**Background**

Warehouses and assembly plants move heavy goods on carriers that stand on legs. Forklifts do this today, in aisles shared with people. A maker of industrial vehicles needs an autonomous mobile robot that drives under a carrier, lifts it clear of the floor, takes it to the next station and sets it down.

**Goals**

- Carry and lift 2,000 kg, centred on the deck.
- Raise the deck by at least 410 mm, in 30 s or less.
- Drive at 1.1 m/s or more, laden, and turn on the spot within a 2.3 m circle.
- Keep its drive over dips and bumps of 12 mm, and leave 25 mm free under everything but the wheels on a level floor.
- Work 8 hours on one charge.
- Detect people and stop to performance level d, with emergency stops at both ends.

**Constraints**

- At most 2,000 mm long and 1,350 mm wide over everything, and 780 mm high when lowered, to fit under the carriers.
- Own mass at most 1,000 kg.
- Carriers centre themselves on a square frame that the robot must bring: 550 mm across at its foot, 430 mm at its top, 78 mm high.
- The chargers serve 51.2 V batteries, through two poles 60 mm apart and 262 mm above the floor, at the robot's rear.
- Dry indoor halls with concrete floors.
- 100 robots a year. It is a middle-priced product: reliability comes first, then cost.
- The maker has a steel fabrication shop. The volume won't pay for hardened press or injection tools, and large welded frames can't go on a machining bed; they can only be drilled, reamed and tapped.

The designer's answer:

**What the load asks**

I plan with 800 kg for the robot, so 2,800 kg or 27.5 kN stands on the floor when laden. The hardest cases are starting the lift from its lowest position, turning on the spot under full load, and a floor that isn't flat.

**Wheels that keep their grip**

1. **Drive wheels at mid-length.** Two driven wheels turn the robot about its own middle, and its farthest points, the stop buttons, sweep a 2.02 m circle. With the driven axle 300 mm from one end of a body 1,800 by 1,200, the far corner would sweep 2 × √(1,500² + 600²) = 3.2 m.

2. **Rockers, not springs.** Six wheels on a rigid chassis lose their drive in a dip. Springs that give 6.4 kN per drive wheel when laden would push with 12.8 kN, and the empty robot weighs only 7.8 kN. So each side has a rocker: the drive wheel is 200 mm behind its pin and the front caster 348 mm ahead. The rear casters stay on the chassis, 748 mm behind the pins. With the casters taken at their swivels, the drive wheels carry 548/748 × 348/548 = 46.5 % of any centred load: 6.4 kN each when laden. Each caster carries 3.7 kN.

3. **Rocker travel.** Steel stops allow 2.28° each way. The wheel moves 374 mm × tan 2.28° = 14.9 mm against the line between the casters.

4. **Drive torque.** A 4.8 Nm servo and a 25:1 wheel gearbox at 94 % give 4.8 × 25 × 0.94 = 113 Nm, or 1.13 kN at a 200 mm tyre. With the wheels 900 mm apart that is 1,015 Nm of turning moment. Swinging the laden casters takes about 750 Nm, an estimate still to be tested. At 120 rpm the robot does 1.26 m/s. The tyre is rated for 1,000 kg and the gearbox for 15 kN radial.

**A lift between the casters**

5. **Scissor, not columns.** Under the 780 mm limit, the 78 mm frame, the 8 mm deck and 201 mm of casters and plates leave 493 mm. A single-stage screw column over a caster needs 410 mm of stroke plus a 100 mm nut, before any guide. One scissor with 1,100 mm arms goes from 15° to 45° and moves the deck from 599 to 1,092 mm.

6. **Why it starts at 15°.** The payload with the deck and half the arms (about 250 kg, estimated) is 22 kN. The slide force is 22 / tan 15° = 82 kN. Starting at 10° would save 94 mm of height but ask 125 kN.

7. **Two ball screws.** The screw and nut are rated at 59 kN, so one can't take 82 kN; two take 41 kN each. They pull the carriage toward the fixed pivots. One servo drives both through a 20:1 gearbox and two 2:1 chains: 4.8 × 40 × 0.91 × 0.9 × 2π / 0.01 m = 98.8 kN, rated as 98 kN. Chain pull is 73 Nm / 57 mm = 1.3 kN, against 17.8 kN breaking load. Each nut floats 1.5 mm in its block on a nitrile pad, which is meant to even the load. The model has plain rubber there, under 41 kN / 4,270 mm² = 9.6 MPa; a pad with fabric plies, rated for that, must replace it before release. A safety nut stands behind it.

8. **Thrust beam.** Both screws pass through a 165.1 × 82.55 × 9.525 hollow section. It sees 41 kN × 226 mm = 9.3 kNm; with the 55 mm passages and rounded corners taken off, that is 108 MPa in S355.

9. **Pivots that forgive welding.** The welded frames can't be machined, so the arms are bored as loose plates. Spherical bearings take up the misalignment and shim packs the width. Hardened 40 mm pins run in them.

10. **Load path.** The base rails lie on 12.7 mm plates above the four casters and on lugs at the rocker pins. The 4.76 mm floor can therefore stay thin: doubling it would add about 44 kg.

**Skin, locating frame and reach**

11. **Covers.** Eight upper covers and eight skirts are 3 mm vacuum-formed ABS. Injection tools don't pay at this volume, and a damaged corner is replaced alone. Forming asks for draft: 1.5° on the upper covers' upright faces, and 5 mm of rise across the skirts' ledges.

12. **Locating frame.** It is folded from 3.04 mm sheet with four ribs a side, and screwed to the deck so that it can be replaced. Its base plate ends 1.5 mm inside the walls' outer faces, so the weld lies in the step below them and is ground flush: 547 + 2 × 1.5 = 550 mm at the foot. A plate with a 5 mm land for an outside fillet would make the foot 560 mm, 10 mm too wide for the carriers.

13. **Stop buttons.** Two stand on each end. Steel channels end about 1 mm behind the covers and take the blow. The buttons make the robot 1,799 mm long.

**Power, safety and cables**

14. **Battery.** A 51.2 V, 100 Ah lithium iron phosphate pack slides in from the rear. Over 8 hours it allows 5.12 kWh / 8 h = 640 W on average.

15. **Stopping.** Safety scanners at two opposite corners each see along one end and one side. The stop circuit opens two contactors and closes three spring brakes. The wheel brakes give 2 × 8 × 25 / 0.1 = 4.0 kN, or 1.4 m/s² laden. The lift's 8 Nm brake holds three times the 2.7 Nm that the load sends back.

16. **Cables.** Power runs down the middle, and the stop circuit in ducts along the sides. The deck's lead follows the scissor arms and passes each pivot in a free loop 155 mm long. There are no hoses.

**Making**

- Chassis plates: laser-cut S355, welded, tapped and powder-coated. Rocker pin seats are reamed in line after welding.
- Rocker and scissor arms: plasma-cut 25.4 mm plate, bored before welding.
- Beams, rails and tubes: sawn sections; the rear beams, the scissor arms' cross tubes and the carriage tube have a vent.
- Pivot and roller pins: turned 42CrMo4, induction-hardened and ground.
- Hubs: turned C45, tyre seat and pilot in one chucking.
- Chain guards, drip trays and wheel housings: laser-cut and folded sheet.
- Bought: servos, gearboxes, screws, bearings, casters, chains, bellows, battery, scanners and controls.

**Assembly and service**

1. Weld and coat the chassis.
2. Lower in each rocker with its drive, slide it forward into the caster well and pin it. Fit wheels, housings and casters.
3. Fit the electrics trays and the battery.
4. Build the lift on the bench. The carriage and screws go in together, 1.4° nose up, to pass over the front tie.
5. Lower the lift in onto two dowels, and bolt it down with eight M12 screws.
6. Add bellows, deck, locating frame and rim strips.
7. Fit skirts, scanners, covers and panel.
8. Set the limit switches, level the scanners, and test brakes, stops and proof load.

For service, two plungers lock the raised, empty lift. A wrench on a screw's end hexagon moves a dead lift once its brake is released through the panel's rescue port. Under load the screws run back, with up to 82 kN × 10 mm / 2π = 131 Nm on the wrench, and a slip would drop the carrier. Before release to production, the wrench must give way to a self-locking hand drive that holds the screw before the brake can open. Its ratio, its hold on the chassis against the 131 Nm and its interlock with the rescue port still have to be worked out.

**Check against the brief**

One need is missed: a dead lift can't be lowered safely under load, because the model has no self-locking hand drive.

- 2,000 kg: to be tested with a proof load; the drive gives 98 kN against 82 kN at the lowest position, before friction in the pivots.
- Lift 410 mm: met, 493 mm between stops and about 459 mm between limit switches.
- 30 s: met, 285 mm of slide at 12.5 mm/s is 23 s.
- 1.1 m/s: met, 1.26 m/s, with 2 × 1.13 = 2.3 kN of pull against about 0.8 kN of rolling drag (3 % of 27.5 kN).
- 2.3 m circle: 2.02 m fits; turning laden is to be tested.
- 12 mm dips and bumps: met, 14.9 mm each way, and 13.6 mm with both casters trailing inward.
- 25 mm clearance: met on a level floor, 28 mm under the rocker arms. With both drive wheels in a 12 mm dip, the skirt's front edge comes down to about 17 mm.
- 8 hours: to be tested; the average draw over a laden shift has to be worked out against the 640 W.
- Performance level d: not shown yet; the scanners, safety controller and brake module are bought to that level, but the whole chain, with contactors, drives and brakes, has to be calculated to ISO 13849-1 and then tested.
- Stops at both ends: met, two on each.
- Size: met, 1,799 × 1,195 mm, and 677 mm high on the rest posts or about 699 mm at the lower limit switch.
- Mass 1,000 kg: planned at 800 kg; the parts' masses have to be added up before release, and the robot is to be weighed.
- Carrier frame: met, 550 mm across at the foot, welds included, 430 mm at the top and 78 mm high; the fit under the carriers is to be tested.
- Charger: met, 51.2 V, poles 60 mm apart at 262 mm.
- Reliability: not shown; the life of screws, bearings and welds has to be worked out from the lifts per day, which the buyer must still state.
- Dry concrete halls: full braking when laden needs a grip of 4.0 / 12.8 = 0.31, to be tested on such a floor.
- Cost: not costed; parts and shop hours have to be priced for 100 robots a year.

I accept these weak spots, except the twisted floor, which stays open. The lift has only about a fifth of force in reserve when lowered. A twisted floor can raise a rear caster's load to about 8 kN and a drive wheel's to about 9 kN, against ratings of 9.8 kN; both are estimates, still to be tested. The tyre has under a tenth to spare, so its load must first be worked out with the chassis's stiffness, and a stronger tyre chosen if it comes out higher. The front caster wheels come within about 3.5 mm of the floor's openings at the rockers' lower stops. The load shares hold only for a centred load.

design.py (build123d, millimetres) builds the pieces and their assembly, and ends with product, the parts list, where each made piece names the folder of its shop programs. Part 1 of 5:

FILE: design.py
"""Underride mobile robot for 2,000 kg: two drive wheels on rockers, four casters and a ball-screw scissor lift.
The panel end looks toward -y, so the robot's left is +x. Of a pair of copies the first is the left or the front one."""
import math
from functools import cache

from build123d import *

# Stock
GAUGE_16, GAUGE_13, GAUGE_12, GAUGE_11 = 1.52, 2.28, 2.66, 3.04
PLATE_5, PLATE_6, PLATE_8, PLATE_10, PLATE_13, PLATE_16, PLATE_25 = 4.76, 6.35, 7.94, 9.53, 12.7, 15.88, 25.4
CLEAR = {3: 3.4, 4: 4.5, 5: 5.5, 6: 6.6, 8: 9, 10: 11, 12: 13.5}  # clearance holes
PITCH = {3: 0.5, 4: 0.7, 5: 0.8, 6: 1, 8: 1.25, 10: 1.5, 12: 1.75}
CAP_HEAD = {3: 5.5, 4: 7, 5: 8.5, 6: 10, 8: 13, 10: 16, 12: 18}  # ISO 4762
CAP_KEY = {3: 2.5, 4: 3, 5: 4, 6: 5, 8: 6, 10: 8, 12: 10}
FLAT_KEY = {3: 2, 4: 2.5, 5: 3, 6: 4, 8: 5, 10: 6}  # ISO 7380 and ISO 10642
SUNK_HEAD = 2.24  # ISO 10642, in diameters
VENT = 6.5
TUBE_R = 1.5  # outside corners of hollow sections, in walls
LEAD_IN, PIN_LEAD, RELIEF = 0.8, 1.5, (2.5, 0.4)  # chamfers of bores and pins; the undercut at a pin's head
EDGE_BREAK = 0.3  # on the sheet edges that a hand meets; not drawn

# Covers and skirts
BODY_W, BODY_L, CORNER_R = 1195, 1690, 85
SEAM_X, SEAM_Y, SEAM = 315, 401, 2
SHELL = 3
COVER_Z, CREASE_Z, TOP_Z, CREASE_R = 210, 325, 375, 7
COVER_DRAFT = 1.5
COVER_IN_X, COVER_IN_Y, COVER_IN_R = 497, 710, 12
COVER_SCREW_X, COVER_SCREW_Y, SEAM_SCREW = 521, 740, 20
LIP_Z, BAND_Z0, BAND_Z1, BAND_R, SLOT_WALL_Z = 30, 83, 148, 7, 212
LEDGE_RISE = 5  # draft of the skirt's ledges
LIP_R, SLOT_WALL_R, LIP_SCREW_Z, SLOT_SCREW_Z = 50, 6, 58, 168
LIP_TAB_X, LIP_TAB_Z = 78, 52
SLOT_OPEN_X, SLOT_OPEN_Y, SLOT_OPEN_Z = 445, 655, BAND_Z1 + LEDGE_RISE + 0.5  # the slot wall is open beyond these
LIGHT_L, LIGHT_H, LIGHT_TIP, LIGHT_Z, LIGHT_T, LIGHT_LAP = 518, 38, 24, 116, 2, 5
LIGHT_BAR_L, LIGHT_BAR_X = 180, 140
STOP_X, STOP_Z, OPERATOR_HOLE = 450, 266, 22.3  # IEC 60947-5-1 mounting hole
ANTENNA_X, ANTENNA_Y, ANTENNA_D, ANTENNA_H, ANTENNA_HOLE = 447, 748, 100, 42, 16.5
CHARGE_X, CHARGE_Z, CHARGE_SLEEVE, CHARGE_POLE, CHARGE_HOLE = 80, 262, 101, 30, 40  # the contacts lie behind the rear face
BACKING, BACKING_L, BACKING_Z = (38.1, 19.05, 3.175), 127.5, 240  # channel behind each stop button
STAY_Z, STAY_W, STAY_TAB, STAY_X, STAY_Y, STAY_PAD = 214, 40, 30, 280, (-450, -220, 220, 450), (36, 20, 3)  # just inside the covers' lower edges

# Control panel: u across, v up its slope
PANEL_Y, PANEL_Z, PANEL_SLOPE, RECESS_W, RECESS_FLARE, RECESS_R = -844, 246, 49, 424, 47, 5
PANEL_W, PANEL_V0, PANEL_V1 = 420, 3, 166
PANEL_SCREWS = [(u, v) for u in (-202, 202) for v in (9, 158)]
PANEL_WINDOW = [(-186, 6.5), (190, 6.5), (199.5, 18), (199.5, 148), (190, 161), (-186, 161)]
DISPLAY_U, PANEL_MID, DISPLAY_W, DISPLAY_H, DISPLAY_CUT = 10, 83, 212, 148, (192, 138)
DISPLAY_SCREWS = [(u, v) for u in (-101, 101) for v in (-55, 55)]
ISOLATOR_U, ISOLATOR_W, ISOLATOR_SCREWS = -150, 66, [(-25, -25), (25, 25)]
BUTTON_U, BUTTON_V, PORT_V = (144, 183), (82, 22), 142
CABLE_NOTCH = (30, 14)
PANEL_STUD = (-107, 80)  # a screw and nut that take the tie of the isolator's leads
STRAP_U, STRAP_V, STRAP_RELIEF, CHEEK_X, CHEEK_Z, CHEEK_W = (197, 243), (4, 164), (201, 14, 150), 237, 217, 18  # the steel behind the panel

# Chassis
FLOOR_Z, FLOOR_LAND, WALL_X, WALL_Y, CORNER_WELD = 35, 8, 515, 712, 3
FLOOR_TOP, RING_Z = FLOOR_Z + PLATE_5, TOP_Z - SHELL - PLATE_6
INSIDE_X, INSIDE_Y = WALL_X - PLATE_6, WALL_Y - PLATE_6
RING_X, RING_Y, RING_OPEN_X, RING_OPEN_Y, RING_EAR = 534, 756, 466, 680, (245, 410)
BLOCK, BLOCK_L, BLOCK_WALL = 44.45, 70, 6.35  # square tube behind the skirt's lip
WELL_X, WELL_Y, WELL_H, WELL_LAND, WELL_R, WELL_RETURN = 225, 391, 188.6, 13, 9, 60
CASTER_X, CASTER_Y, CASTER_D, CASTER_TRAIL, CASTER_TOP, CASTER_HOLES, CASTER_T, CASTER_ROOM = 365, 548, 125, 65, (140, 110), (105, 80), 8, 138
FRONT_CASTER_ROOM, FRONT_ROOM_BACK = 140, 1.5  # a front caster swings down and back with its rocker, so its opening in the floor is wider and lies further back
PACKER = 31.75  # square bar over the rear casters; over the front ones, the rocker's shoe and its travel
CASTER_H = WELL_H - PACKER
BASE_Z = WELL_H + PLATE_13
HATCH_W, HATCH_Z, ARCH_R, WINDOW_X, WINDOW_Z, WINDOW = 428, 190, 108, 170, 285, (120, 110, 25)
HAND_WINDOW, HAND_WINDOW_Z = (110, 62, 20), 243
DUCT_Z, DUCT_L, DUCT, DUCT_SCREW_Y = 290, 900, 40, 380
SIDE_STAY_L, END_STAY_L = (size / 2 - SHELL - STAY_PAD[2] - (STAY_Z - COVER_Z) * math.tan(math.radians(COVER_DRAFT)) - wall for size, wall in ((BODY_W, WALL_X), (BODY_L, WALL_Y)))

# Drives
# Each swing arm is a rocker with a drive wheel behind its pin and a front caster ahead of it, so the wheels carry 46 % of robot and load alike.
WHEEL_D, WHEEL_W, WHEEL_X, AXLE_Z = 200, 80, 450, 100
HUB_D, HUB_PRESS, HUB_BORE, HUB_WEB, HUB_SHOULDER, HUB_PILOT, HUB_BOLTS = 160, 0.08, 140, 14, (164, 4), 40, 63
GEAR_X, GEAR_D, GEAR_FLANGE, GEAR_FLANGE_T, GEAR_BOLTS, GEAR_BACK = 395 - PLATE_25, 100, 138, 12, 120, 70
GEAR_NOSE = WHEEL_X + WHEEL_W / 2 - HUB_WEB - GEAR_X
GEAR_BEARINGS = (45, 65)  # taper roller bearings
WHEEL_RATIO = 25
SWING_Y, SWING_PIN, SWING_BUSH = -200, 22, (25, 21.5, 32, 1.5)  # bush: outside, length, flange, wall
BOSS_D, BOSS_SPIGOT, BOSS_SEAT, END_PLAY = 44.45, 40, 40.2, 0.3
BOSS_L = INSIDE_X - SWING_BUSH[3] - END_PLAY - GEAR_X
SWING_LUG_X = GEAR_X - SWING_BUSH[3] - END_PLAY - PLATE_13
SWING_PIN_L, SWING_HEAD, SWING_KEEPER = 162, (50, 5), 18
SHOE_FRONT, SHOE_BACK, SHOE_TAIL, SHOE_TOP, THROAT_Z = 52, 58, 136, CASTER_H + PLATE_16, 104  # the shoe from the swivel axis; the arm's lower edge over the sill
SHOE_LAND = 10  # of the arm's seat, inboard of the shoe's tail: it takes the inner fillet weld
SHOE_EDGE = Vector(CASTER_Y + SHOE_FRONT + SWING_Y, SHOE_TOP - AXLE_Z)
SWING_RANGE = math.degrees(math.asin((WELL_H - AXLE_Z) / SHOE_EDGE.length) - math.atan2(SHOE_EDGE.Y, SHOE_EDGE.X))  # the wheel follows 15 of bump or dip between the casters
SILL_Z = AXLE_Z + (THROAT_Z - AXLE_Z) / math.cos(math.radians(SWING_RANGE)) - (WELL_Y + SWING_Y) * math.tan(math.radians(SWING_RANGE))
GEAR_OPENING, WHEEL_OPENING = (283, 124), (398, 200)  # in the floor: where each begins, and its length
HOUSING_X, HOUSING_W, HOUSING_SECTION, HOUSING_SCREWS = 407, 100, [(135, FLOOR_TOP), (108, FLOOR_TOP), (108, 150), (48, 214)], [(x, s * 124) for x in (425, 455) for s in (1, -1)]
SERVO = dict(flange=100, pilot=95, bolts=115, screw=8, shaft=19, length=150, brake=50)  # 1.5 kW, for the wheels and the lift
MOTOR_SHAFT_L, MOTOR_FLANGE_T, ENCODER_L, SUN_HUB, SUN_SCREW_Z = 35, 10, 30, 34, 22

# Deck, rim and bellows
DECK_Z, RIM_W, RIM_L, RIM_H, CUFF = 860, 965, 1390, 53, 1
DECK_UNDER = DECK_Z - PLATE_8
BAR_H, BAR_X, BAR_Y = 50.8, RIM_W / 2 - GAUGE_13 - CUFF, RIM_L / 2 - GAUGE_13 - CUFF
BAR_Z = (TOP_Z - SHELL, DECK_UNDER - BAR_H)  # lower and upper
BAR_SCREW_Z, STRIP_SCREW_Z = 34.74, 29
RIM_SCREWS_X, RIM_SCREWS_Y = (-456, -152, 152, 456), (-670, -402, -134, 134, 402, 670)
TAB_W, TAB_TIP, TAB_H = 190, 110, 37
FOLDS, FOLD_DEPTH, CREST_IN, FOLD_Z = 17, 31, 6, (432, 800)
LEDGE_W, RIVET_IN, RIVETS_X, RIVETS_Y, FABRIC = 22, 13, (-365, 365), (-600, -200, 200, 600), 3
EYE_X, EYE_Y = 412, 455
DECK_SCREW_X, DECK_SCREW_Y = (354, 386), (-330, -95, 95, 330)
FIXTURE_X, FIXTURE_Y, FIXTURE_R, FIXTURE_SINK, DECK_SENSOR_Y, DECK_SENSOR_SINK = 208, 445, 38, 20, 570, 25
JUNCTION_Y, JUNCTION_SCREWS = -310, (84, 30)
LOCATOR_FOOT, LOCATOR_TOP, LOCATOR_OPEN, LOCATOR_WALL, LOCATOR_H = 550, 430, 380, 32, 75
LOCATOR_RIBS, LOCATOR_THROAT, LOCATOR_THROAT_H, LOCATOR_SCREW = (-135, -45, 45, 135), 300, 42, 110

# Lift
ARM_L, ARM_W, ARM_WAIST, ARM_TAPER, ARM_LOW, ARM_HIGH, PIVOT_Y = 1100, 90, 120, (120, 400), 15, 45, 531
PIN_D, PIN_PLAY, LUG_BORE = 40, 0.04, 40.2  # the lugs are bored loose and welded on a bar through all four
PIVOT_BUSH, PIVOT_BALL, PIVOT_SHOULDER = (62, 22), (53, 28), 56  # spherical plain bearing GE40, ISO 12240: outer ring, and the ball with its width
PIVOT_BORE, PIVOT_SEAT = PIVOT_BUSH[0] - 0.04, (PLATE_25 + PIVOT_BUSH[1]) / 2
PIVOT_PIN_L, PIVOT_HEAD, PIVOT_KEEPER = 62, (70, 8), 28
CENTRE_PIN_L, CENTRE_HEAD, CENTRE_BOLTS = 58, (90, 14), 70
ARM_GAP, SHIM, INNER_X = 5, 3.5, 270  # shim packs outboard of the bearings take up the plates' and the welded frames' errors
OUTER_X = INNER_X + PLATE_25 + ARM_GAP
ARM_TUBE, INNER_TUBES, OUTER_TUBES = (63.5, 4.76), (-250, 250), (-400, -220)
ROLLER_D, ROLLER_W, ROLLER_X, ROLLER_HEAD = 80, 32, 351, (50, 4)  # NUTR 40
GUIDE_D, GUIDE_T = 86, GAUGE_11
RAIL_X, RAIL_W, RAIL_H, RAIL_WALL, BASE_RAIL_L, DECK_RAIL_L, SERVICE_HOLE = 345, 57.15, 107.95, 7.94, 1332, 1292, 58
WEB_X = RAIL_X + RAIL_W - RAIL_WALL
TRACK_W, TRACK_Y, KEEPER_W, END_STOP, END_STOP_X = 31, (-580, -215), 25.4, (25.4, 50.8), 223
LOW_Z = BASE_Z + RAIL_WALL + PLATE_5 + ROLLER_D / 2
HIGH_Z = DECK_UNDER - RAIL_WALL - PLATE_5 - ROLLER_D / 2
ARM_ANGLE = math.degrees(math.asin((HIGH_Z - LOW_Z) / ARM_L))
SLIDE_Y, CLOSED_Y, RAISED_Y = (PIVOT_Y - ARM_L * math.cos(math.radians(a)) for a in (ARM_ANGLE, ARM_LOW, ARM_HIGH))
LIMIT_Y = [round(y + s * (ROLLER_HEAD[0] / 2 - early)) for y, s, early in ((CLOSED_Y, -1, 6), (RAISED_Y, 1, 12))]  # the carriage pin's head reaches a switch so early before each stop
SWITCH_PLATE, SWITCH_SCREW, SWITCH_SLOT, SWITCH_HOLE, SWITCH_GAP = (96, 32), 30, 20, 34, 2.5
SWITCH_PROUD = RAIL_X + RAIL_W + PLATE_6 - ROLLER_X - ROLLER_W - ROLLER_HEAD[1] - SWITCH_GAP
LOCK_Y, LOCK_THREAD, LOCK_PIN, LOCK_STROKE = -310, 24, 16, 20  # service locks: they stand before the rollers of the raised, empty lift
CLOSED_DROP = HIGH_Z - LOW_Z - ARM_L * math.sin(math.radians(ARM_LOW))
BEAM_H, REAR_BEAM, REAR_BEAM_Y, THRUST_BEAM, THRUST_Y = 82.55, (63.5, 7.94), 582, (165.1, 9.525), -138.1
LUG_R, DECK_TUBE, DECK_TUBES_Y = 38, (50.8, 4.76), (-620, -140, 50, 240)
REST_Y, REST_TUBE = 600, (44.45, 3.175)
REST_L = DECK_UNDER - CLOSED_DROP - BASE_Z - 2 * RAIL_H
FOOT_W, FOOT_BOLT_X, FOOT_BOLT_Y, DOWEL, DOWEL_TIGHT, DOWEL_LOOSE = 58, 434, 95, 12, 11.98, 12.5
SCREW_D, SCREW_LEAD, SCREW_HOLE, SCREW_X, SCREW_FRONT = 50, 10, 55, 168, -620  # 48 links on 14 and 28 teeth leave 2 for the tensioner
SCREW_NOSE, HAND_HEX = 42, (19, 15)
SCREW_TILT = 1.4  # the screws go into the thrust beam nose up, so that the carriage and the nuts' flanges pass over the front tie
NUT_D, NUT_FLANGE, NUT_FLANGE_T, NUT_L, NUT_BOLTS = 75, 110, 16, 100, 93  # DIN 69051 nut, 50 x 10, form A: its round flange covers the whole pad
SAFETY_NUT_L, NUT_PAD, SHOULDER_SCREW = 30, 4, (8, 6, 11)  # ISO 7379: shoulder, thread and its length
NUT_BLOCK_X, NUT_BLOCK, NUT_SEAT, NUT_TAPPED, PIN_SEAT = 100, (127, 101.6), NUT_D + 3, (13, 17), 52  # each nut floats 1.5 every way and tilts on its pad
SET_SCREW_IN, SET_SCREW_L, DOG, DOG_HOLE = 36, 40, (7, 5), 7.5
NUT_BLOCK_END = INNER_X - ARM_GAP
CARRIAGE_TUBE = (101.6, 82.55, 9.525)
PILLOW_Y, PILLOW_BORE, PILLOW_H, PILLOW_BOLTS, PILLOW_FOOT, WASHER_T, TIE_W = -647, 25, 36.5, 105, 16, 4, 38  # UCP205
PILLOW_SHIM = 6  # packed until the screw runs level with the track
TIE_Z = LOW_Z - PILLOW_H - PILLOW_SHIM
DRIP_W, DRIP_LIP, DRIP_Y, DRIP_POSTS, DRIP_END = 76, 7.5, (PILLOW_Y, -75), (8, 20), 15
DRIP_Z = TIE_Z - PLATE_10 - DRIP_POSTS[0]
THRUST_FACE = THRUST_Y + THRUST_BEAM[0] + PLATE_13
THRUST_PLATE_H, THRUST_PLATE_SCREWS = 146, (160, 32)
THRUST_D, THRUST_W, THRUST_BOLTS, JOURNAL, LOCK_NUT_W, DRIVE_END = 115, 46, 94, 40, 18, 30  # ZKLF40115
CHAIN_PITCH, CHAIN_ROLLER, PINION_TEETH, SPROCKET_TEETH, TOOTH_W = 12.7, 8.51, 14, 28, 7.2  # ISO 606, 08B-1
CHAIN_Y, SPROCKET_L, PINION_HUB, SPROCKET_HUB, PINION_BORE, KEY = (112, 137), 25, 41, 70, 25, (8, 7, 50)
MOTOR_PLATE_Y, MOTOR_PLATE, SLEEVES, SLEEVE = 167, (200, 150), (90, 124), (19.05, 3.96)
TENSIONER_D, TENSIONER_L, TENSIONER_CLEAR, TENSIONER_AT, TENSIONER_SLOT, LINK_R = 32, 66, 34, (78, 51), (36, 58), 5.9  # its slot takes up about 1 % of wear
LIFT_GEAR_D, LIFT_GEAR_L, LIFT_GEAR_PILOT, LIFT_GEAR_BOLTS, LIFT_RATIO = 115, 150, 80, 100, 20
GUARD_X, GUARD_H, GUARD_WALL_X, GUARD_TAB, GUARD_SCREWS = 238, 156, 100, (78, 44), [(87, -12), (87, 12)]
LOW_PIN_L = ROLLER_X + ROLLER_W - NUT_BLOCK_END + PIN_SEAT - 2
HIGH_PIN_GRIP = ROLLER_X + ROLLER_W - OUTER_X + SHIM + END_PLAY
HIGH_PIN_L = HIGH_PIN_GRIP + 7.5
CIRCLIP = (37.5, 1.85, 1.75)  # DIN 471, 40: groove, its width, ring

# Sensors
SCANNER_X, SCANNER_Y, SCANNER_Z, SCANNER_W, SCANNER_H, SCANNER_TURN = 540, 766, 236, 100, 80, 45  # on the diagonal, each sees along one end and one side
SCANNER_BOLTS, SCANNER_PULL, SCANNER_PUSH, SCANNER_GAP = 70, 90, 110, 5  # three pairs of pulling and pushing screws level it
CAMERA, CAMERA_SCREW = (90, 25, 25), 22.5
SENSOR_PLATE_W, SENSOR_PLATE_Z, SHELF_Z, SHELF_W, SHELF_L, HOOD_Z, HOOD_W, HOOD_L, HOOD_H = 340, (384, 488), 436, 190, 60, 521, 170, 60, 32
NAV_SCANNER, NAV_AHEAD, NAV_SCREW = (150, 84, 48), 19, 36
SENSOR_PAD, SENSOR_GAP, LEAD_WINDOW, LEAD_WINDOW_Z = 31.75, 27, (34, 74, 8), 481  # a finger's room as the rim's tab comes down
SENSOR_PLATE_Y = -RIM_L / 2 - SENSOR_GAP

# Electrics
BATTERY, BATTERY_SCREWS = (416, 517, 140), [(x, z) for x in (-233, 233) for z in (65, 125)]
SLIDE_STRIP, SLIDE_STRIP_X, BATTERY_GUIDE, BATTERY_PLAY, BATTERY_MITRE = (40, 500, 3), 170, (9.525, 19.05, 500), 1, 60
BATTERY_Z = FLOOR_TOP + SLIDE_STRIP[2]
SOCKETS, DOCK, DOCK_SCREW_X, DOCK_EAR = (150, 18, 70, 125), (160, 30, 133), 90, 5  # sockets: width, length, and heights above the battery's foot
DOCK_Y = WALL_Y - BATTERY[1] - SOCKETS[1]
TRAY_EDGE, EAR = 22, 3
TRAY_Z = FLOOR_TOP + PLATE_6
POWER_TRAY, POWER_TRAY_Y, CONTROL_TRAY, CONTROL_TRAY_Y = (700, 200), -250, (410, 246), -538
UNITS = {  # width, length and height; where the copies stand
    "servo drive": ((90, 150, 55), [(295, -250), (-295, -250), (190, -250)]),
    "bus block": ((50, 110, 40), [(105, -250)]),
    "contactor": ((62, 66, 72), [(-55, -250), (30, -250)]),
    "fuse": ((40, 110, 40), [(-125, -250)]),
    "converter": ((70, 150, 45), [(-198, -250)]),
    "precharge unit": ((110, 44, 36), [(-12, -164)]),
    "computer": ((200, 100, 62), [(-95, -492)]),
    "safety controller": ((135, 100, 90), [(120, -492)]),
    "brake module": ((40, 100, 70), [(29, -492)]),
    "router": ((110, 60, 32), [(-140, -612)]),
    "sounder": ((50, 50, 36), [(-30, -612)]),
}
UNIT_EAR = 7  # from a unit's end to its screw
CHARGE_UNIT, CHARGE_UNIT_AT = (62, 110, 50), (320, 255)  # on the rear wall
BOARD, BOARD_AT, BOARD_HOLES, STANDOFF_H = (150, 76, 1.6), (110, -614), (140, 66), 10
BOARD_PLUGS = {"supply": (-52, 27), "computer": (-26, 27), "safety": (0, 27), "router": (26, 27), "commands": (52, 27),
               "sounder": (-55, -27), "light": (-33, -27), "charge": (-11, -27), "precharge": (11, -27), "drives": (33, -27), "brakes": (55, -27)}
CAMERA_FOOT_Y, CAMERA_FOOT_X = -699, 25
RISER_Y, CHARGE_SOCKET_X = 686, 130  # the leads rise just inside the end walls

PAIR = (1, -1)
UP, DOWN, FRONT, REAR, LEFT, RIGHT = (0, 0, 1), (0, 0, -1), (0, -1, 0), (0, 1, 0), (1, 0, 0), (-1, 0, 0)
BASE = (Align.CENTER, Align.CENTER, Align.MIN)
HANG = (Align.CENTER, Align.CENTER, Align.MAX)
PANEL = Plane((0, PANEL_Y, PANEL_Z), x_dir=LEFT, z_dir=Vector(UP).rotate(Axis.X, PANEL_SLOPE))


def at(x, y, z, up=UP, right=None):
    """The place whose own z is up and whose own x is right."""
    return Plane((x, y, z), x_dir=right or (REAR if abs(Vector(up).X) > 0.9 else LEFT), z_dir=up).location


def grid(across, along):
    return [(sx * across / 2, sy * along / 2) for sx in PAIR for sy in PAIR]


def circle(d, count, first=0):
    return [(d / 2 * math.cos(a), d / 2 * math.sin(a)) for a in (math.radians(first + k * 360 / count) for k in range(count))]


def front_face(z):
    """The place on the cover's drafted front at that height, looking out."""
    return at(0, -BODY_L / 2 + (z - COVER_Z) * math.tan(math.radians(COVER_DRAFT)), z, Vector(FRONT).rotate(Axis.X, -COVER_DRAFT))


def tray_screws(size):
    return grid(size[0] - 40, size[1] + TRAY_EDGE)


def unit_screws(*names):
    return [(x, y + s * (UNITS[name][0][1] / 2 + UNIT_EAR)) for name in names for x, y in UNITS[name][1] for s in PAIR]


POWER_UNITS, CONTROL_UNITS = list(UNITS)[:6], list(UNITS)[6:]
CHARGE_UNIT_SCREWS = [(CHARGE_UNIT_AT[0] + s * (CHARGE_UNIT[1] / 2 + UNIT_EAR), CHARGE_UNIT_AT[1]) for s in PAIR]
SEAM_SCREWS_X = [s * SEAM_X + k * SEAM_SCREW for s in PAIR for k in PAIR]
SEAM_SCREWS_Y = [s * SEAM_Y + k * SEAM_SCREW for s in PAIR for k in PAIR]
COVER_SCREWS = [(x, s * COVER_SCREW_Y) for s in PAIR for x in SEAM_SCREWS_X] + [(s * COVER_SCREW_X, y) for s in PAIR for y in SEAM_SCREWS_Y]
DECK_SCREWS = [(s * x, y) for s in PAIR for x in DECK_SCREW_X for y in DECK_SCREW_Y]


# Sketches and bodies that several pieces share

def sheet_section(path, t, r=None):
    """A bent sheet seen from its edge: t thick to the left of path, with bends of inside radius r."""
    path = [Vector(*p) for p in path]
    ways = [(b - a).normalized() for a, b in zip(path, path[1:])]
    normals = [Vector(-w.Y, w.X) for w in ways]
    other = [p + (m + n) * t / (1 + m.dot(n)) for p, m, n in zip(path, normals[:1] + normals, normals + normals[-1:])]
    face = Face(Wire.make_polygon(path + other[::-1]))
    for p, q, a, b in zip(path[1:], other[1:], ways, ways[1:]):
        for corner, outside in ((p, a.cross(b).Z > 0), (q, a.cross(b).Z < 0)):
            face = face.fillet_2d((r or t) + t * outside, [face.vertices().sort_by_distance(corner)[0]])
    return face


def outline(points, plane=Plane.XY):
    return plane * Face(Wire.make_polygon([Vector(*p) for p in points]))


def bores(d, points, t):
    """Holes with a lead-in at the top of a plate t thick, to be subtracted."""
    cutter = Solid.make_cylinder(d / 2, t) + Solid.make_cone(d / 2, d / 2 + LEAD_IN, LEAD_IN, Plane.XY.offset(t - LEAD_IN))
    return [Pos(*p) * cutter for p in points]


def drills(d, places, depth):
    """Holes that reach depth to each side of their places, to be subtracted."""
    return [p * Solid.make_cylinder(d / 2, 2 * depth, Plane.XY.offset(-depth)) for p in places]


def block(x0, x1, y0, y1, z0, z1):
    return Solid.make_box(x1 - x0, y1 - y0, z1 - z0, Plane((x0, y0, z0)))


def box_tube(w, h, wall, length, vent=False):
    """Rectangular hollow section along z, about its middle. One that is welded shut has a vent."""
    with BuildPart() as tube:
        with BuildSketch():
            RectangleRounded(w, h, TUBE_R * wall)
            RectangleRounded(w - 2 * wall, h - 2 * wall, (TUBE_R - 1) * wall, mode=Mode.SUBTRACT)
        extrude(amount=length / 2, both=True)
        if vent:
            add(drills(VENT, [at(0, -h / 2, 0, FRONT)], wall + 1), mode=Mode.SUBTRACT)
    return tube.part


def channel(w, h, wall, length):
    """Along z about its middle, its back on the axis, open toward +y."""
    with BuildPart() as section:
        with BuildSketch():
            Rectangle(w, h, align=(Align.CENTER, Align.MIN))
            with Locations((0, wall)):
                Rectangle(w - 2 * wall, h, align=(Align.CENTER, Align.MIN), mode=Mode.SUBTRACT)
        extrude(amount=length / 2, both=True)
    return section.part


def round_tube(d, wall, length):
    with BuildPart() as tube:
        with BuildSketch():
            Circle(d / 2)
            Circle(d / 2 - wall, mode=Mode.SUBTRACT)
        extrude(amount=length)
    return tube.part


def turned(points):
    """A solid of revolution about z from its half section (radius, z)."""
    with BuildPart() as part:
        with BuildSketch(Plane.XZ):
            with BuildLine():
                Polyline(*points, close=True)
            make_face()
        revolve(axis=Axis.Z)
    return part.part


# Skin: vacuum-formed ABS, cut from two bodies

@cache
def cover_body(inset=0):
    """The navy covers as one solid; with inset, the room under them."""
    below = 30
    grown = 2 * (below * math.tan(math.radians(COVER_DRAFT)) - inset)
    crease = CREASE_Z - inset * math.tan(math.radians((45 - COVER_DRAFT) / 2))
    with BuildPart() as body:
        with BuildSketch(Plane.XY.offset(COVER_Z - below)):
            RectangleRounded(BODY_W + grown, BODY_L + grown, CORNER_R + grown / 2)
        extrude(amount=crease - COVER_Z + below, taper=COVER_DRAFT)
        extrude(body.faces().sort_by(Axis.Z)[-1], amount=TOP_Z - inset - crease, taper=45)
        fillet([e for e in body.edges() if e.bounding_box().min.Z > crease - 1 and e.bounding_box().size.Z < 0.1], CREASE_R - inset)
        half, deep = RECESS_W / 2 + inset * math.tan(math.radians((90 - RECESS_FLARE) / 2)), 70
        flare = half + (deep + inset) * math.tan(math.radians(RECESS_FLARE))
        across = Plane(PANEL.origin - PANEL.y_dir * 30, x_dir=LEFT, z_dir=-PANEL.y_dir)
        extrude(outline([(-half, -inset), (half, -inset), (flare, deep), (-flare, deep)], across), amount=240, dir=PANEL.y_dir, mode=Mode.SUBTRACT)
        rim = body.edges().filter_by(lambda e: all(abs(v.X) < flare and v.Y < -COVER_IN_Y and v.Z > COVER_Z for v in e.vertices()) and not e.is_interior)
        fillet(rim, RECESS_R - inset)
    return body.part


@cache
def skirt_body(inset=0):
    """The white skirts as one solid: lip, band and slot wall; with inset, the room behind them."""
    lip = (2 * (WALL_X + BLOCK + SHELL), 2 * (WALL_Y + BLOCK + SHELL), LIP_R)
    band = (BODY_W, BODY_L, CORNER_R)
    wall = (2 * (WALL_X + SHELL), 2 * (WALL_Y + SHELL), SLOT_WALL_R)
    rows = [(LIP_Z - 10, lip), (BAND_Z0 - LEDGE_RISE + inset, lip), (BAND_Z0 + inset, band), (BAND_Z1 - inset, band), (BAND_Z1 + LEDGE_RISE - inset, wall), (SLOT_WALL_Z + 10, wall)]
    with BuildPart() as body:
        for z, (w, l, r) in rows:
            with BuildSketch(Plane.XY.offset(z)):
                RectangleRounded(w - 2 * inset, l - 2 * inset, r - inset)
        loft(ruled=True)
        fillet([e for e in body.edges() if any(abs(e.center().Z - z) < 0.01 for z, size in rows if size is band)], BAND_R - inset)
    return body.part


FAR = BODY_L
CORNER_ZONE = (SEAM_X + SEAM / 2, FAR, -FAR, -SEAM_Y - SEAM / 2)
END_ZONE = (-SEAM_X + SEAM / 2, SEAM_X - SEAM / 2)
SIDE_ZONE = (-SEAM_Y + SEAM / 2, SEAM_Y - SEAM / 2)


def cover(*zone):
    with BuildPart() as shell:
        add(cover_body())
        add(cover_body(SHELL), mode=Mode.SUBTRACT)
        add(block(*zone, COVER_Z, FAR), mode=Mode.INTERSECT)
        add(drills(CLEAR[5], [Pos(x, y, TOP_Z) for x, y in COVER_SCREWS], 2 * SHELL), mode=Mode.SUBTRACT)
    return shell.part


def skirt(*zone):
    holes = [at(x, -WALL_Y - out, z, FRONT) for x in SEAM_SCREWS_X for out, z in ((0, SLOT_SCREW_Z), (BLOCK, LIP_SCREW_Z))]
    holes += [at(WALL_X + out, y, z, LEFT) for y in SEAM_SCREWS_Y for out, z in ((0, SLOT_SCREW_Z), (BLOCK, LIP_SCREW_Z))]
    with BuildPart() as shell:
        add(skirt_body())
        add(skirt_body(SHELL), mode=Mode.SUBTRACT)
        add(block(*zone, LIP_Z, SLOT_WALL_Z), mode=Mode.INTERSECT)
        add(drills(CLEAR[5], holes, 2 * SHELL), mode=Mode.SUBTRACT)
    return shell.part


def panel_window():
    """The window behind the panel plate, as the router sees it from above."""
    face = outline([(u, PANEL_Y + v * math.cos(math.radians(PANEL_SLOPE))) for u, v in PANEL_WINDOW])
    return face.fillet_2d(4, face.vertices())


def light_outline(inset=0):
    half, high = LIGHT_L / 2 - 1.6 * inset, LIGHT_H / 2 - inset
    tip = LIGHT_TIP * high / (LIGHT_H / 2)
    face = outline([(half, 0), (half - tip, high), (tip - half, high), (-half, 0), (tip - half, -high), (half - tip, -high)])
    return face.fillet_2d(4, face.vertices())


def cable_notch():
    """For the leads of the sensor bracket."""
    face = outline([(x, y - COVER_IN_Y) for x, y in ((s * CABLE_NOTCH[0] / 2, k * CABLE_NOTCH[1]) for s, k in ((1, 1), (-1, 1), (-1, -1), (1, -1)))])
    return face.fillet_2d(4, face.vertices())


def make_front_cover():
    with BuildPart() as shell:
        add(cover(*END_ZONE, -FAR, -COVER_IN_Y))
        extrude(Pos(0, 0, PANEL_Z - 10) * panel_window(), amount=TOP_Z, dir=UP, mode=Mode.SUBTRACT)
        add(drills(CLEAR[4], [PANEL.location * Pos(u, v) for u, v in PANEL_SCREWS], SHELL + 1), mode=Mode.SUBTRACT)
        extrude(Pos(0, 0, TOP_Z) * cable_notch(), amount=2 * SHELL, dir=DOWN, mode=Mode.SUBTRACT)
    return shell.part


def make_rear_cover():
    with BuildPart() as shell:
        add(cover(*END_ZONE, COVER_IN_Y, FAR))
        add(drills(CHARGE_HOLE, [at(s * CHARGE_POLE, BODY_L / 2, CHARGE_Z, REAR) for s in PAIR], 10), mode=Mode.SUBTRACT)
    return shell.part


def make_side_cover():
    return cover(COVER_IN_X, FAR, *SIDE_ZONE)


def corner_opening():
    face = outline([(0, 0), (0, -COVER_IN_Y), (COVER_IN_X, -COVER_IN_Y), (COVER_IN_X, 0)])
    return face.fillet_2d(COVER_IN_R, [face.vertices().sort_by_distance((FAR, -FAR, 0))[0]])


@cache
def corner_cover():
    with BuildPart() as shell:
        add(cover(*CORNER_ZONE))
        extrude(corner_opening(), amount=FAR, dir=UP, mode=Mode.SUBTRACT)
        add(drills(OPERATOR_HOLE, [front_face(STOP_Z) * Pos(STOP_X, 0)], 10), mode=Mode.SUBTRACT)
    return shell.part


def make_antenna_corner_cover():
    with BuildPart() as shell:
        add(corner_cover())
        add(drills(ANTENNA_HOLE, [Pos(ANTENNA_X, -ANTENNA_Y, TOP_Z)], 10), mode=Mode.SUBTRACT)
    return shell.part


def make_plain_corner_cover():
    with BuildPart() as shell:
        add(corner_cover())
        mirror(about=Plane.YZ, mode=Mode.REPLACE)
    return shell.part


def make_end_skirt():
    with BuildPart() as shell:
        add(skirt(*END_ZONE, -FAR, 0))
        extrude(at(0, -BODY_L / 2, LIGHT_Z, FRONT) * light_outline(LIGHT_LAP), amount=2 * SHELL, both=True, mode=Mode.SUBTRACT)
        add(drills(CLEAR[5], [at(s * LIP_TAB_X, -WALL_Y - BLOCK, LIP_TAB_Z, FRONT) for s in PAIR], 2 * SHELL), mode=Mode.SUBTRACT)
    return shell.part


def make_side_skirt():
    return skirt(0, FAR, *SIDE_ZONE)


@cache
def make_left_corner_skirt():
    with BuildPart() as shell:
        add(skirt(*CORNER_ZONE))
        add(block(SLOT_OPEN_X, FAR, -FAR, -SLOT_OPEN_Y, SLOT_OPEN_Z, FAR), mode=Mode.SUBTRACT)
    return shell.part


def make_right_corner_skirt():
    with BuildPart() as shell:
        add(make_left_corner_skirt())
        mirror(about=Plane.YZ, mode=Mode.REPLACE)
    return shell.part


def make_rear_diffuser():
    with BuildPart() as pane:
        extrude(light_outline(), amount=LIGHT_T, dir=UP)
    return pane.part


def make_front_diffuser():
    with BuildPart() as pane:
        add(make_rear_diffuser())
        with BuildSketch():
            SlotOverall(CAMERA[0] - 2, CAMERA[2] - 4)
        extrude(amount=LIGHT_T, mode=Mode.SUBTRACT)
    return pane.part


def make_panel_plate():
    with BuildPart() as plate:
        with BuildSketch():
            with Locations((0, (PANEL_V0 + PANEL_V1) / 2)):
                RectangleRounded(PANEL_W, PANEL_V1 - PANEL_V0, 3)
            with Locations((DISPLAY_U, PANEL_MID)):
                RectangleRounded(*DISPLAY_CUT, 2, mode=Mode.SUBTRACT)
                with Locations(*DISPLAY_SCREWS):
                    Circle(CLEAR[3] / 2, mode=Mode.SUBTRACT)
            with Locations((ISOLATOR_U, PANEL_MID)):
                Circle(6.5, mode=Mode.SUBTRACT)
                with Locations(*ISOLATOR_SCREWS):
                    Circle(CLEAR[4] / 2, mode=Mode.SUBTRACT)
            with Locations(*[(u, v) for u in BUTTON_U for v in (*BUTTON_V, PORT_V)]):
                Circle(OPERATOR_HOLE / 2, mode=Mode.SUBTRACT)
            with Locations(*PANEL_SCREWS, PANEL_STUD):
                Circle(CLEAR[4] / 2, mode=Mode.SUBTRACT)
        extrude(amount=GAUGE_13)
    return plate.part


# Chassis weldment

def make_floor():
    with BuildPart() as floor:
        with BuildSketch():
            RectangleRounded(2 * (WALL_X + FLOOR_LAND), 2 * (WALL_Y + FLOOR_LAND), 10)
            with Locations(*[(s * CASTER_X, CASTER_Y) for s in PAIR]):
                Circle(CASTER_ROOM, mode=Mode.SUBTRACT)
            with Locations(*[(s * CASTER_X, FRONT_ROOM_BACK - CASTER_Y) for s in PAIR]):
                Circle(FRONT_CASTER_ROOM, mode=Mode.SUBTRACT)
            for start, length in (GEAR_OPENING, WHEEL_OPENING):
                with Locations(*[(s * WALL_X, 0) for s in PAIR]):
                    RectangleRounded(2 * (WALL_X - start), length, 10, mode=Mode.SUBTRACT)
            with Locations(*[(s * x, y) for s in PAIR for x, y in [(DOCK_SCREW_X, DOCK_Y - DOCK[1] / 2), *HOUSING_SCREWS]]):
                Circle(4 / 2, mode=Mode.SUBTRACT)
            for size, y in ((POWER_TRAY, POWER_TRAY_Y), (CONTROL_TRAY, CONTROL_TRAY_Y)):
                with Locations(*[(u, y + v) for u, v in tray_screws(size)]):
                    Circle(4 / 2, mode=Mode.SUBTRACT)
            with Locations(*[(s * CAMERA_FOOT_X, CAMERA_FOOT_Y) for s in PAIR]):
                Circle(CLEAR[4] / 2, mode=Mode.SUBTRACT)
        extrude(amount=PLATE_5)
    return floor.part


def make_side_wall():
    """Its own y is the height above the ground. The drive wheel comes out through the arch."""
    with BuildPart() as wall:
        with BuildSketch():
            with Locations((0, (FLOOR_TOP + RING_Z) / 2)):
                Rectangle(2 * (WALL_Y - CORNER_WELD), RING_Z - FLOOR_TOP)
            SlotCenterToCenter(2 * AXLE_Z, 2 * ARCH_R, rotation=90, mode=Mode.SUBTRACT)
            with Locations(*[(s * 580, WINDOW_Z) for s in PAIR]):
                RectangleRounded(*WINDOW, mode=Mode.SUBTRACT)
            with Locations(*[(y, SLOT_SCREW_Z) for y in SEAM_SCREWS_Y], *[(s * DUCT_SCREW_Y, DUCT_Z) for s in PAIR], *[(SWING_Y + s * SWING_KEEPER, AXLE_Z) for s in PAIR]):
                Circle(5 / 2, mode=Mode.SUBTRACT)
            with Locations((SWING_Y, AXLE_Z)):
                Circle(SWING_PIN / 2, mode=Mode.SUBTRACT)
            with Locations((LOCK_Y, HAND_WINDOW_Z)):
                RectangleRounded(*HAND_WINDOW, mode=Mode.SUBTRACT)  # the lift is locked from outside
        extrude(amount=PLATE_6)
    return wall.part


def make_end_wall():
    """Its own y is the height above the ground. The battery slides through the hatch."""
    with BuildPart() as wall:
        with BuildSketch():
            with Locations((0, (FLOOR_TOP + RING_Z) / 2)):
                Rectangle(2 * INSIDE_X, RING_Z - FLOOR_TOP)
            RectangleRounded(HATCH_W, 2 * HATCH_Z, 8, mode=Mode.SUBTRACT)
            with Locations(*[(s * WINDOW_X, WINDOW_Z) for s in PAIR]):
                RectangleRounded(*WINDOW, mode=Mode.SUBTRACT)
            with Locations(*[(x, SLOT_SCREW_Z) for x in SEAM_SCREWS_X]):
                Circle(5 / 2, mode=Mode.SUBTRACT)
            with Locations(*BATTERY_SCREWS):
                Circle(6 / 2, mode=Mode.SUBTRACT)
            with Locations(*[(-x, z) for x, z in CHARGE_UNIT_SCREWS]):
                Circle(4 / 2, mode=Mode.SUBTRACT)
            with Locations(*[(s * CHARGE_X, CHARGE_Z) for s in PAIR]):
                Circle(CLEAR[8] / 2, mode=Mode.SUBTRACT)
        extrude(amount=PLATE_6)
    return wall.part


def well_wall(across):
    """Closes a caster's well toward the inside; the origin is in its corner, at half height."""
    with BuildPart() as wall:
        extrude(sheet_section([(across, 0), (0, 0), (0, INSIDE_Y - WELL_Y)], PLATE_5, WELL_R), amount=(WELL_H - FLOOR_TOP) / 2, both=True)
    return wall.part


def make_well_wall():
    return well_wall(INSIDE_X - WELL_X)


def make_front_well_wall():
    return well_wall(WELL_RETURN)


def make_well_sill():
    """The rocker reaches over it into the front well, and stops on it."""
    with BuildPart() as sill:
        Box(INSIDE_X - WELL_X - WELL_RETURN, SILL_Z - FLOOR_TOP, PLATE_5, align=BASE)
    return sill.part


def make_caster_plate():
    """About the swivel axis. The lift's rail lies on it, right above the caster."""
    x0, y0 = WELL_X - WELL_LAND - CASTER_X, WELL_Y - WELL_LAND - CASTER_Y
    with BuildPart() as plate:
        with BuildSketch(Plane.XY.offset(-PLATE_13 / 2)):
            with Locations((x0, y0)):
                Rectangle(INSIDE_X - CASTER_X - x0, INSIDE_Y - CASTER_Y - y0, align=Align.MIN)
            with Locations(*[(FOOT_BOLT_X - CASTER_X, s * FOOT_BOLT_Y) for s in PAIR]):
                Circle(12 / 2, mode=Mode.SUBTRACT)
            with Locations((FOOT_BOLT_X - CASTER_X, 0)):
                Circle(DOWEL_TIGHT / 2, mode=Mode.SUBTRACT)
        extrude(amount=PLATE_13)
    return plate.part


def make_caster_packer():
    with BuildPart() as bar:
        Box(CASTER_TOP[0], PACKER, PACKER, align=BASE)
        with GridLocations(CASTER_HOLES[0], 0, 2, 1):
            Hole(10 / 2)
    return bar.part


def make_top_ring():
    notch, ear = RING_EAR
    with BuildPart() as ring:
        with BuildSketch():
            RectangleRounded(2 * RING_X, 2 * WALL_Y, 6)
            RectangleRounded(2 * ear, 2 * RING_Y, 10)
            with Locations((0, -WALL_Y)):
                Rectangle(2 * notch, RING_Y, align=(Align.CENTER, Align.MAX), mode=Mode.SUBTRACT)  # room for the panel
            RectangleRounded(2 * RING_OPEN_X, 2 * RING_OPEN_Y, 8, mode=Mode.SUBTRACT)
            with Locations(*COVER_SCREWS):
                Circle(5 / 2, mode=Mode.SUBTRACT)
        extrude(amount=PLATE_6)
    return ring.part


def make_skirt_block():
    with BuildPart() as tube:
        add(box_tube(BLOCK, BLOCK, BLOCK_WALL, BLOCK_L))
        add(drills(5, [at(BLOCK / 2, LIP_SCREW_Z - FLOOR_TOP - BLOCK / 2, s * SEAM_SCREW, LEFT) for s in PAIR], BLOCK_WALL + 1), mode=Mode.SUBTRACT)
    return tube.part


def make_stop_backing():
    """Reaches from the end wall to just behind the cover, and takes the blow on a stop button."""
    return channel(*BACKING, BACKING_L)


def make_swing_lug():
    """Stands on the floor and bears under the lift's rail, which hands it the load."""
    foot, top = FLOOR_TOP - AXLE_Z, BASE_Z - AXLE_Z
    with BuildPart() as lug:
        with BuildSketch():
            Polygon((-75, foot), (75, foot), (35, top), (-35, top), align=None)
            Circle(SWING_PIN / 2, mode=Mode.SUBTRACT)
        extrude(amount=PLATE_13)
    return lug.part


def make_battery_guide():
    """Along z from its front end, with the face that guides the battery on x = 0; the mitre at the hatch is the lead-in."""
    t, high, long = BATTERY_GUIDE
    with BuildPart() as guide:
        extrude(outline([(0, 0), (t, 0), (t, long), (0, long - t * math.tan(math.radians(BATTERY_MITRE)))], Plane.XZ), amount=high / 2, both=True)
    return guide.part


def stay(start, reach, tab, width, lean=0):
    """A strip that reaches along z and is folded up toward +y at its end."""
    with BuildPart() as strip:
        extrude(Plane.YZ * sheet_section([(tab, reach - tab * math.tan(math.radians(lean))), (0, reach), (0, start)], GAUGE_11), amount=width / 2, both=True)
    return strip.part


def make_side_stay():
    return stay(0, SIDE_STAY_L, STAY_TAB, STAY_W, COVER_DRAFT)


def make_end_stay():
    return stay(0, END_STAY_L, STAY_TAB, STAY_W, COVER_DRAFT)


def make_lip_tab():
    with BuildPart() as tab:
        add(stay(-15, BLOCK, 22, 30))
        add(drills(5, [Pos(0, LIP_TAB_Z - FLOOR_TOP, BLOCK)], GAUGE_11 + 1), mode=Mode.SUBTRACT)
    return tab.part


def make_panel_strap():
    """Lies behind the cover under one edge of the panel, whose screws go into it."""
    (inner, outer), (low, high), (relief, start, end) = STRAP_U, STRAP_V, STRAP_RELIEF
    with BuildPart() as strap:
        with BuildSketch():
            Polygon((inner, low), (outer, low), (outer, high), (inner, high), (inner, end + 2), (relief, end), (relief, start + 2), (inner, start), align=None)
            with Locations(*[(u, v) for u, v in PANEL_SCREWS if u > 0]):
                Circle(4 / 2, mode=Mode.SUBTRACT)
        extrude(amount=PLATE_5)
    return strap.part


def make_panel_cheek():
    """Carries a strap from the end wall, and is open for the leads. Its own x and y are the robot's y and z."""
    def behind_strap(v, deep=0):
        point = PANEL.from_local_coords((0, v, -SHELL - PLATE_5 - deep))
        return point.Y, point.Z

    low, high, nose, crown = behind_strap(STRAP_V[0] + 2), behind_strap(STRAP_RELIEF[2]), behind_strap(10, CHEEK_W), behind_strap(140, CHEEK_W)
    with BuildPart() as cheek:
        with BuildSketch():
            Polygon((-WALL_Y, high[1]), high, low, (low[0] + CHEEK_W, CHEEK_Z), (-WALL_Y, CHEEK_Z), (-WALL_Y, nose[1]), nose, crown, (-WALL_Y, crown[1]), align=None)
        extrude(amount=GAUGE_11)
    return cheek.part


def rim_bar(length, screws):
    with BuildPart() as bar:
        with BuildSketch():
            Rectangle(length, BAR_H, align=(Align.CENTER, Align.MIN))
            with Locations(*[(x, BAR_SCREW_Z) for x in screws]):
                Circle(5 / 2, mode=Mode.SUBTRACT)
        extrude(amount=-PLATE_6)
    return bar.part


def make_side_bar():
    return rim_bar(2 * BAR_Y, RIM_SCREWS_Y)


def make_end_bar():
    return rim_bar(2 * (BAR_X - PLATE_6), RIM_SCREWS_X)


# Drives

def make_swing_arm():
    """About the wheel's axis; the bore pilots the gearbox, and the shoe lies in the step at its front end."""
    ring, tip, step = GEAR_BOLTS / 2 + 12, SHOE_BACK - CASTER_Y, SHOE_TAIL + 2 - CASTER_Y
    throat, seat, top = (z - AXLE_Z for z in (THROAT_Z, CASTER_H, SHOE_TOP))
    with BuildPart() as arm:
        with BuildSketch():
            Circle(ring)
            Polygon((0, ring), (step, top), (step, seat), (tip, seat), (tip, 32), (tip + 25, 32), (-WELL_Y - 9, throat), (16 - WELL_Y, throat), (SWING_Y, -42), (0, -50), align=None)
            with Locations((SWING_Y, 0)):
                Circle(BOSS_SEAT / 2, mode=Mode.SUBTRACT)
            Circle(GEAR_D / 2, mode=Mode.SUBTRACT)
            with Locations(*circle(GEAR_BOLTS, 6)):
                Circle(CLEAR[8] / 2, mode=Mode.SUBTRACT)
        extrude(amount=PLATE_25)
    return arm.part


def make_rocker_shoe():
    """About a front caster's swivel axis, at half its thickness; its tail is welded onto the swing arm, with an 8 mm fillet along the whole of each side."""
    half, arm = CASTER_TOP[0] / 2, GEAR_X - CASTER_X
    with BuildPart() as shoe:
        with BuildSketch(Plane.XY.offset(-PLATE_16 / 2)):
            Polygon((-half, -SHOE_FRONT), (half, -SHOE_FRONT), (half, SHOE_BACK), (arm + PLATE_25 + 8, SHOE_TAIL), (arm + SHOE_LAND, SHOE_TAIL), (arm + SHOE_LAND, SHOE_BACK + 20), (-half, SHOE_BACK), align=None)
            with Locations(*grid(*CASTER_HOLES)):
                Circle(10 / 2, mode=Mode.SUBTRACT)
        extrude(amount=PLATE_16)
    return shoe.part


def make_swing_boss():
    bore, spigot, out = SWING_BUSH[0] / 2, BOSS_SPIGOT / 2, BOSS_D / 2
    return turned([(bore, 0), (spigot - LEAD_IN, 0), (spigot, LEAD_IN), (spigot, PLATE_25), (out, PLATE_25), (out, BOSS_L - LEAD_IN), (out - LEAD_IN, BOSS_L), (bore, BOSS_L)])


def headed_pin(d, length, head):
    """The head stands on z = 0 and the shank points to -z."""
    r, out, high = d / 2 - PIN_PLAY / 2, head[0] / 2, head[1]
    wide, deep = RELIEF
    return turned([(0, -length), (r - PIN_LEAD, -length), (r, PIN_LEAD - length), (r, -wide), (r - deep, -wide), (r - deep, 0), (out, 0), (out, high - LEAD_IN), (out - LEAD_IN, high), (0, high)])


def make_swing_pin():
    with BuildPart() as pin:
        add(headed_pin(SWING_PIN, SWING_PIN_L, SWING_HEAD))
        with Locations(*[(s * SWING_KEEPER, 0, SWING_HEAD[1]) for s in PAIR]):
            Hole(CLEAR[5] / 2)
    return pin.part

def make_wheel_hub():
    """A cup over the gearbox, its outer face on z = 0. The tyre is pressed over a knurl against the shoulder."""
    seat, (shoulder, lip), pilot, bore = (HUB_D + HUB_PRESS) / 2, HUB_SHOULDER, HUB_PILOT / 2, HUB_BORE / 2
    back = -WHEEL_W - lip
    with BuildPart() as hub:
        add(turned([(pilot, 0), (seat - PIN_LEAD, 0), (seat, -PIN_LEAD), (seat, -WHEEL_W), (shoulder / 2, -WHEEL_W), (shoulder / 2, back + LEAD_IN), (shoulder / 2 - LEAD_IN, back),
                    (bore + LEAD_IN, back), (bore, back + LEAD_IN), (bore, -HUB_WEB), (pilot + LEAD_IN, -HUB_WEB), (pilot, LEAD_IN - HUB_WEB)]))
        with Locations(*circle(HUB_BOLTS, 6)):
            Hole(CLEAR[8] / 2)
    return hub.part


def make_tyre_retainer():
    """Lies on the hub's face and overlaps the tyre's steel band."""
    with BuildPart() as disc:
        with BuildSketch():
            Circle(HUB_D / 2 + 4)
            Circle(HUB_PILOT / 2, mode=Mode.SUBTRACT)
            with Locations(*circle(HUB_BOLTS, 6)):
                Circle(CLEAR[8] / 2, mode=Mode.SUBTRACT)
        extrude(amount=GAUGE_11)
    return disc.part


def make_wheel_housing():
    """Arches over a tyre and keeps its spray from the electrics and the screws."""
    with BuildPart() as housing:
        extrude(Plane.YZ.offset(HOUSING_X) * sheet_section([(-y, z) for y, z in HOUSING_SECTION] + HOUSING_SECTION[::-1], GAUGE_16), amount=HOUSING_W, dir=LEFT)
        add(drills(CLEAR[4], [Pos(*p, FLOOR_TOP) for p in HOUSING_SCREWS], 5), mode=Mode.SUBTRACT)
    return housing.part


# Lift

def make_base_rail():
    with BuildPart() as rail:
        add(channel(RAIL_H, RAIL_W, RAIL_WALL, BASE_RAIL_L))
        add(drills(SERVICE_HOLE, [at(0, 0, round(SLIDE_Y), FRONT)], RAIL_WALL + 1), mode=Mode.SUBTRACT)  # the roller pin goes in here
        add(drills(SWITCH_HOLE, [at(0, 0, y, FRONT) for y in LIMIT_Y], RAIL_WALL + 1), mode=Mode.SUBTRACT)
        add(drills(6, [at(0, 0, y + s * SWITCH_SCREW, FRONT) for y in LIMIT_Y for s in PAIR], RAIL_WALL + 1), mode=Mode.SUBTRACT)
        add(drills(LOCK_THREAD, [at(0, 0, LOCK_Y, FRONT)], RAIL_WALL + 1), mode=Mode.SUBTRACT)  # M24 x 1.5
    return rail.part


def make_switch_plate():
    """Its slots set a limit switch 10 each way along the travel."""
    with BuildPart() as plate:
        with BuildSketch():
            RectangleRounded(*SWITCH_PLATE, 4)
            Circle(12 / 2, mode=Mode.SUBTRACT)  # M12 x 1
            with GridLocations(2 * SWITCH_SCREW, 0, 2, 1):
                SlotCenterToCenter(SWITCH_SLOT, CLEAR[6], mode=Mode.SUBTRACT)
        extrude(amount=PLATE_6)
    return plate.part


def make_deck_rail():
    with BuildPart() as rail:
        add(channel(RAIL_H, RAIL_W, RAIL_WALL, DECK_RAIL_L))
        add(drills(SERVICE_HOLE, [at(0, 0, s * round(SLIDE_Y), FRONT) for s in PAIR], RAIL_WALL + 1), mode=Mode.SUBTRACT)
        add(drills(6, [at(RAIL_H / 2, RAIL_X + RAIL_W - x, y, LEFT) for x in DECK_SCREW_X for y in DECK_SCREW_Y], RAIL_WALL + 1), mode=Mode.SUBTRACT)
    return rail.part


def make_track():
    with BuildPart() as strip:
        Box(TRACK_W, TRACK_Y[1] - TRACK_Y[0], PLATE_5, align=BASE)
    return strip.part


def make_roller_keeper():
    """Lies under an upper roller and keeps the deck from tipping. The rail is gauged with its track welded in, and the bar's thickness picked to leave 1 to 2.5 free."""
    with BuildPart() as bar:
        Box(KEEPER_W, PLATE_6, TRACK_Y[1] - TRACK_Y[0])
    return bar.part


def make_end_stop():
    """Stands on the thrust beam beside a screw and meets the nut block, so that the drive's full force passes no pin."""
    with BuildPart() as stop:
        Box(*END_STOP, THRUST_Y - RAISED_Y - NUT_BLOCK[0] / 2, align=BASE)
    return stop.part


def make_rest_post():
    return box_tube(REST_TUBE[0], *REST_TUBE, REST_L)


def make_lift_foot():
    with BuildPart() as foot:
        with BuildSketch():
            with Locations((RAIL_X + RAIL_W - FOOT_BOLT_X, 0)):
                Rectangle(FOOT_W, 2 * FOOT_BOLT_Y + 46, align=(Align.MIN, Align.CENTER))
            fillet(vertices().group_by(Axis.X)[-1], 12)
            with Locations(*[(0, s * FOOT_BOLT_Y) for s in PAIR]):
                Circle(CLEAR[12] / 2, mode=Mode.SUBTRACT)
            Circle(DOWEL_LOOSE / 2, mode=Mode.SUBTRACT)
        extrude(amount=PLATE_13)
    return foot.part


def make_rear_beam():
    return box_tube(REAR_BEAM[0], BEAM_H, REAR_BEAM[1], 2 * WEB_X, vent=True)


def make_thrust_beam():
    (deep, wall), axis = THRUST_BEAM, LOW_Z - BASE_Z - RAIL_H / 2
    with BuildPart() as beam:
        add(box_tube(deep, BEAM_H, wall, 2 * WEB_X))
        add(drills(SCREW_HOLE, [at(0, axis, s * SCREW_X, LEFT) for s in PAIR], deep), mode=Mode.SUBTRACT)
        add(drills(10, [at(deep / 2, axis + y, z, LEFT) for z, y in grid(*THRUST_PLATE_SCREWS)], wall + 1), mode=Mode.SUBTRACT)
        add(drills(5, [at(DRIP_Y[1] - THRUST_Y - deep / 2, -BEAM_H / 2, s * SCREW_X, FRONT) for s in PAIR], wall + 1), mode=Mode.SUBTRACT)
    return beam.part
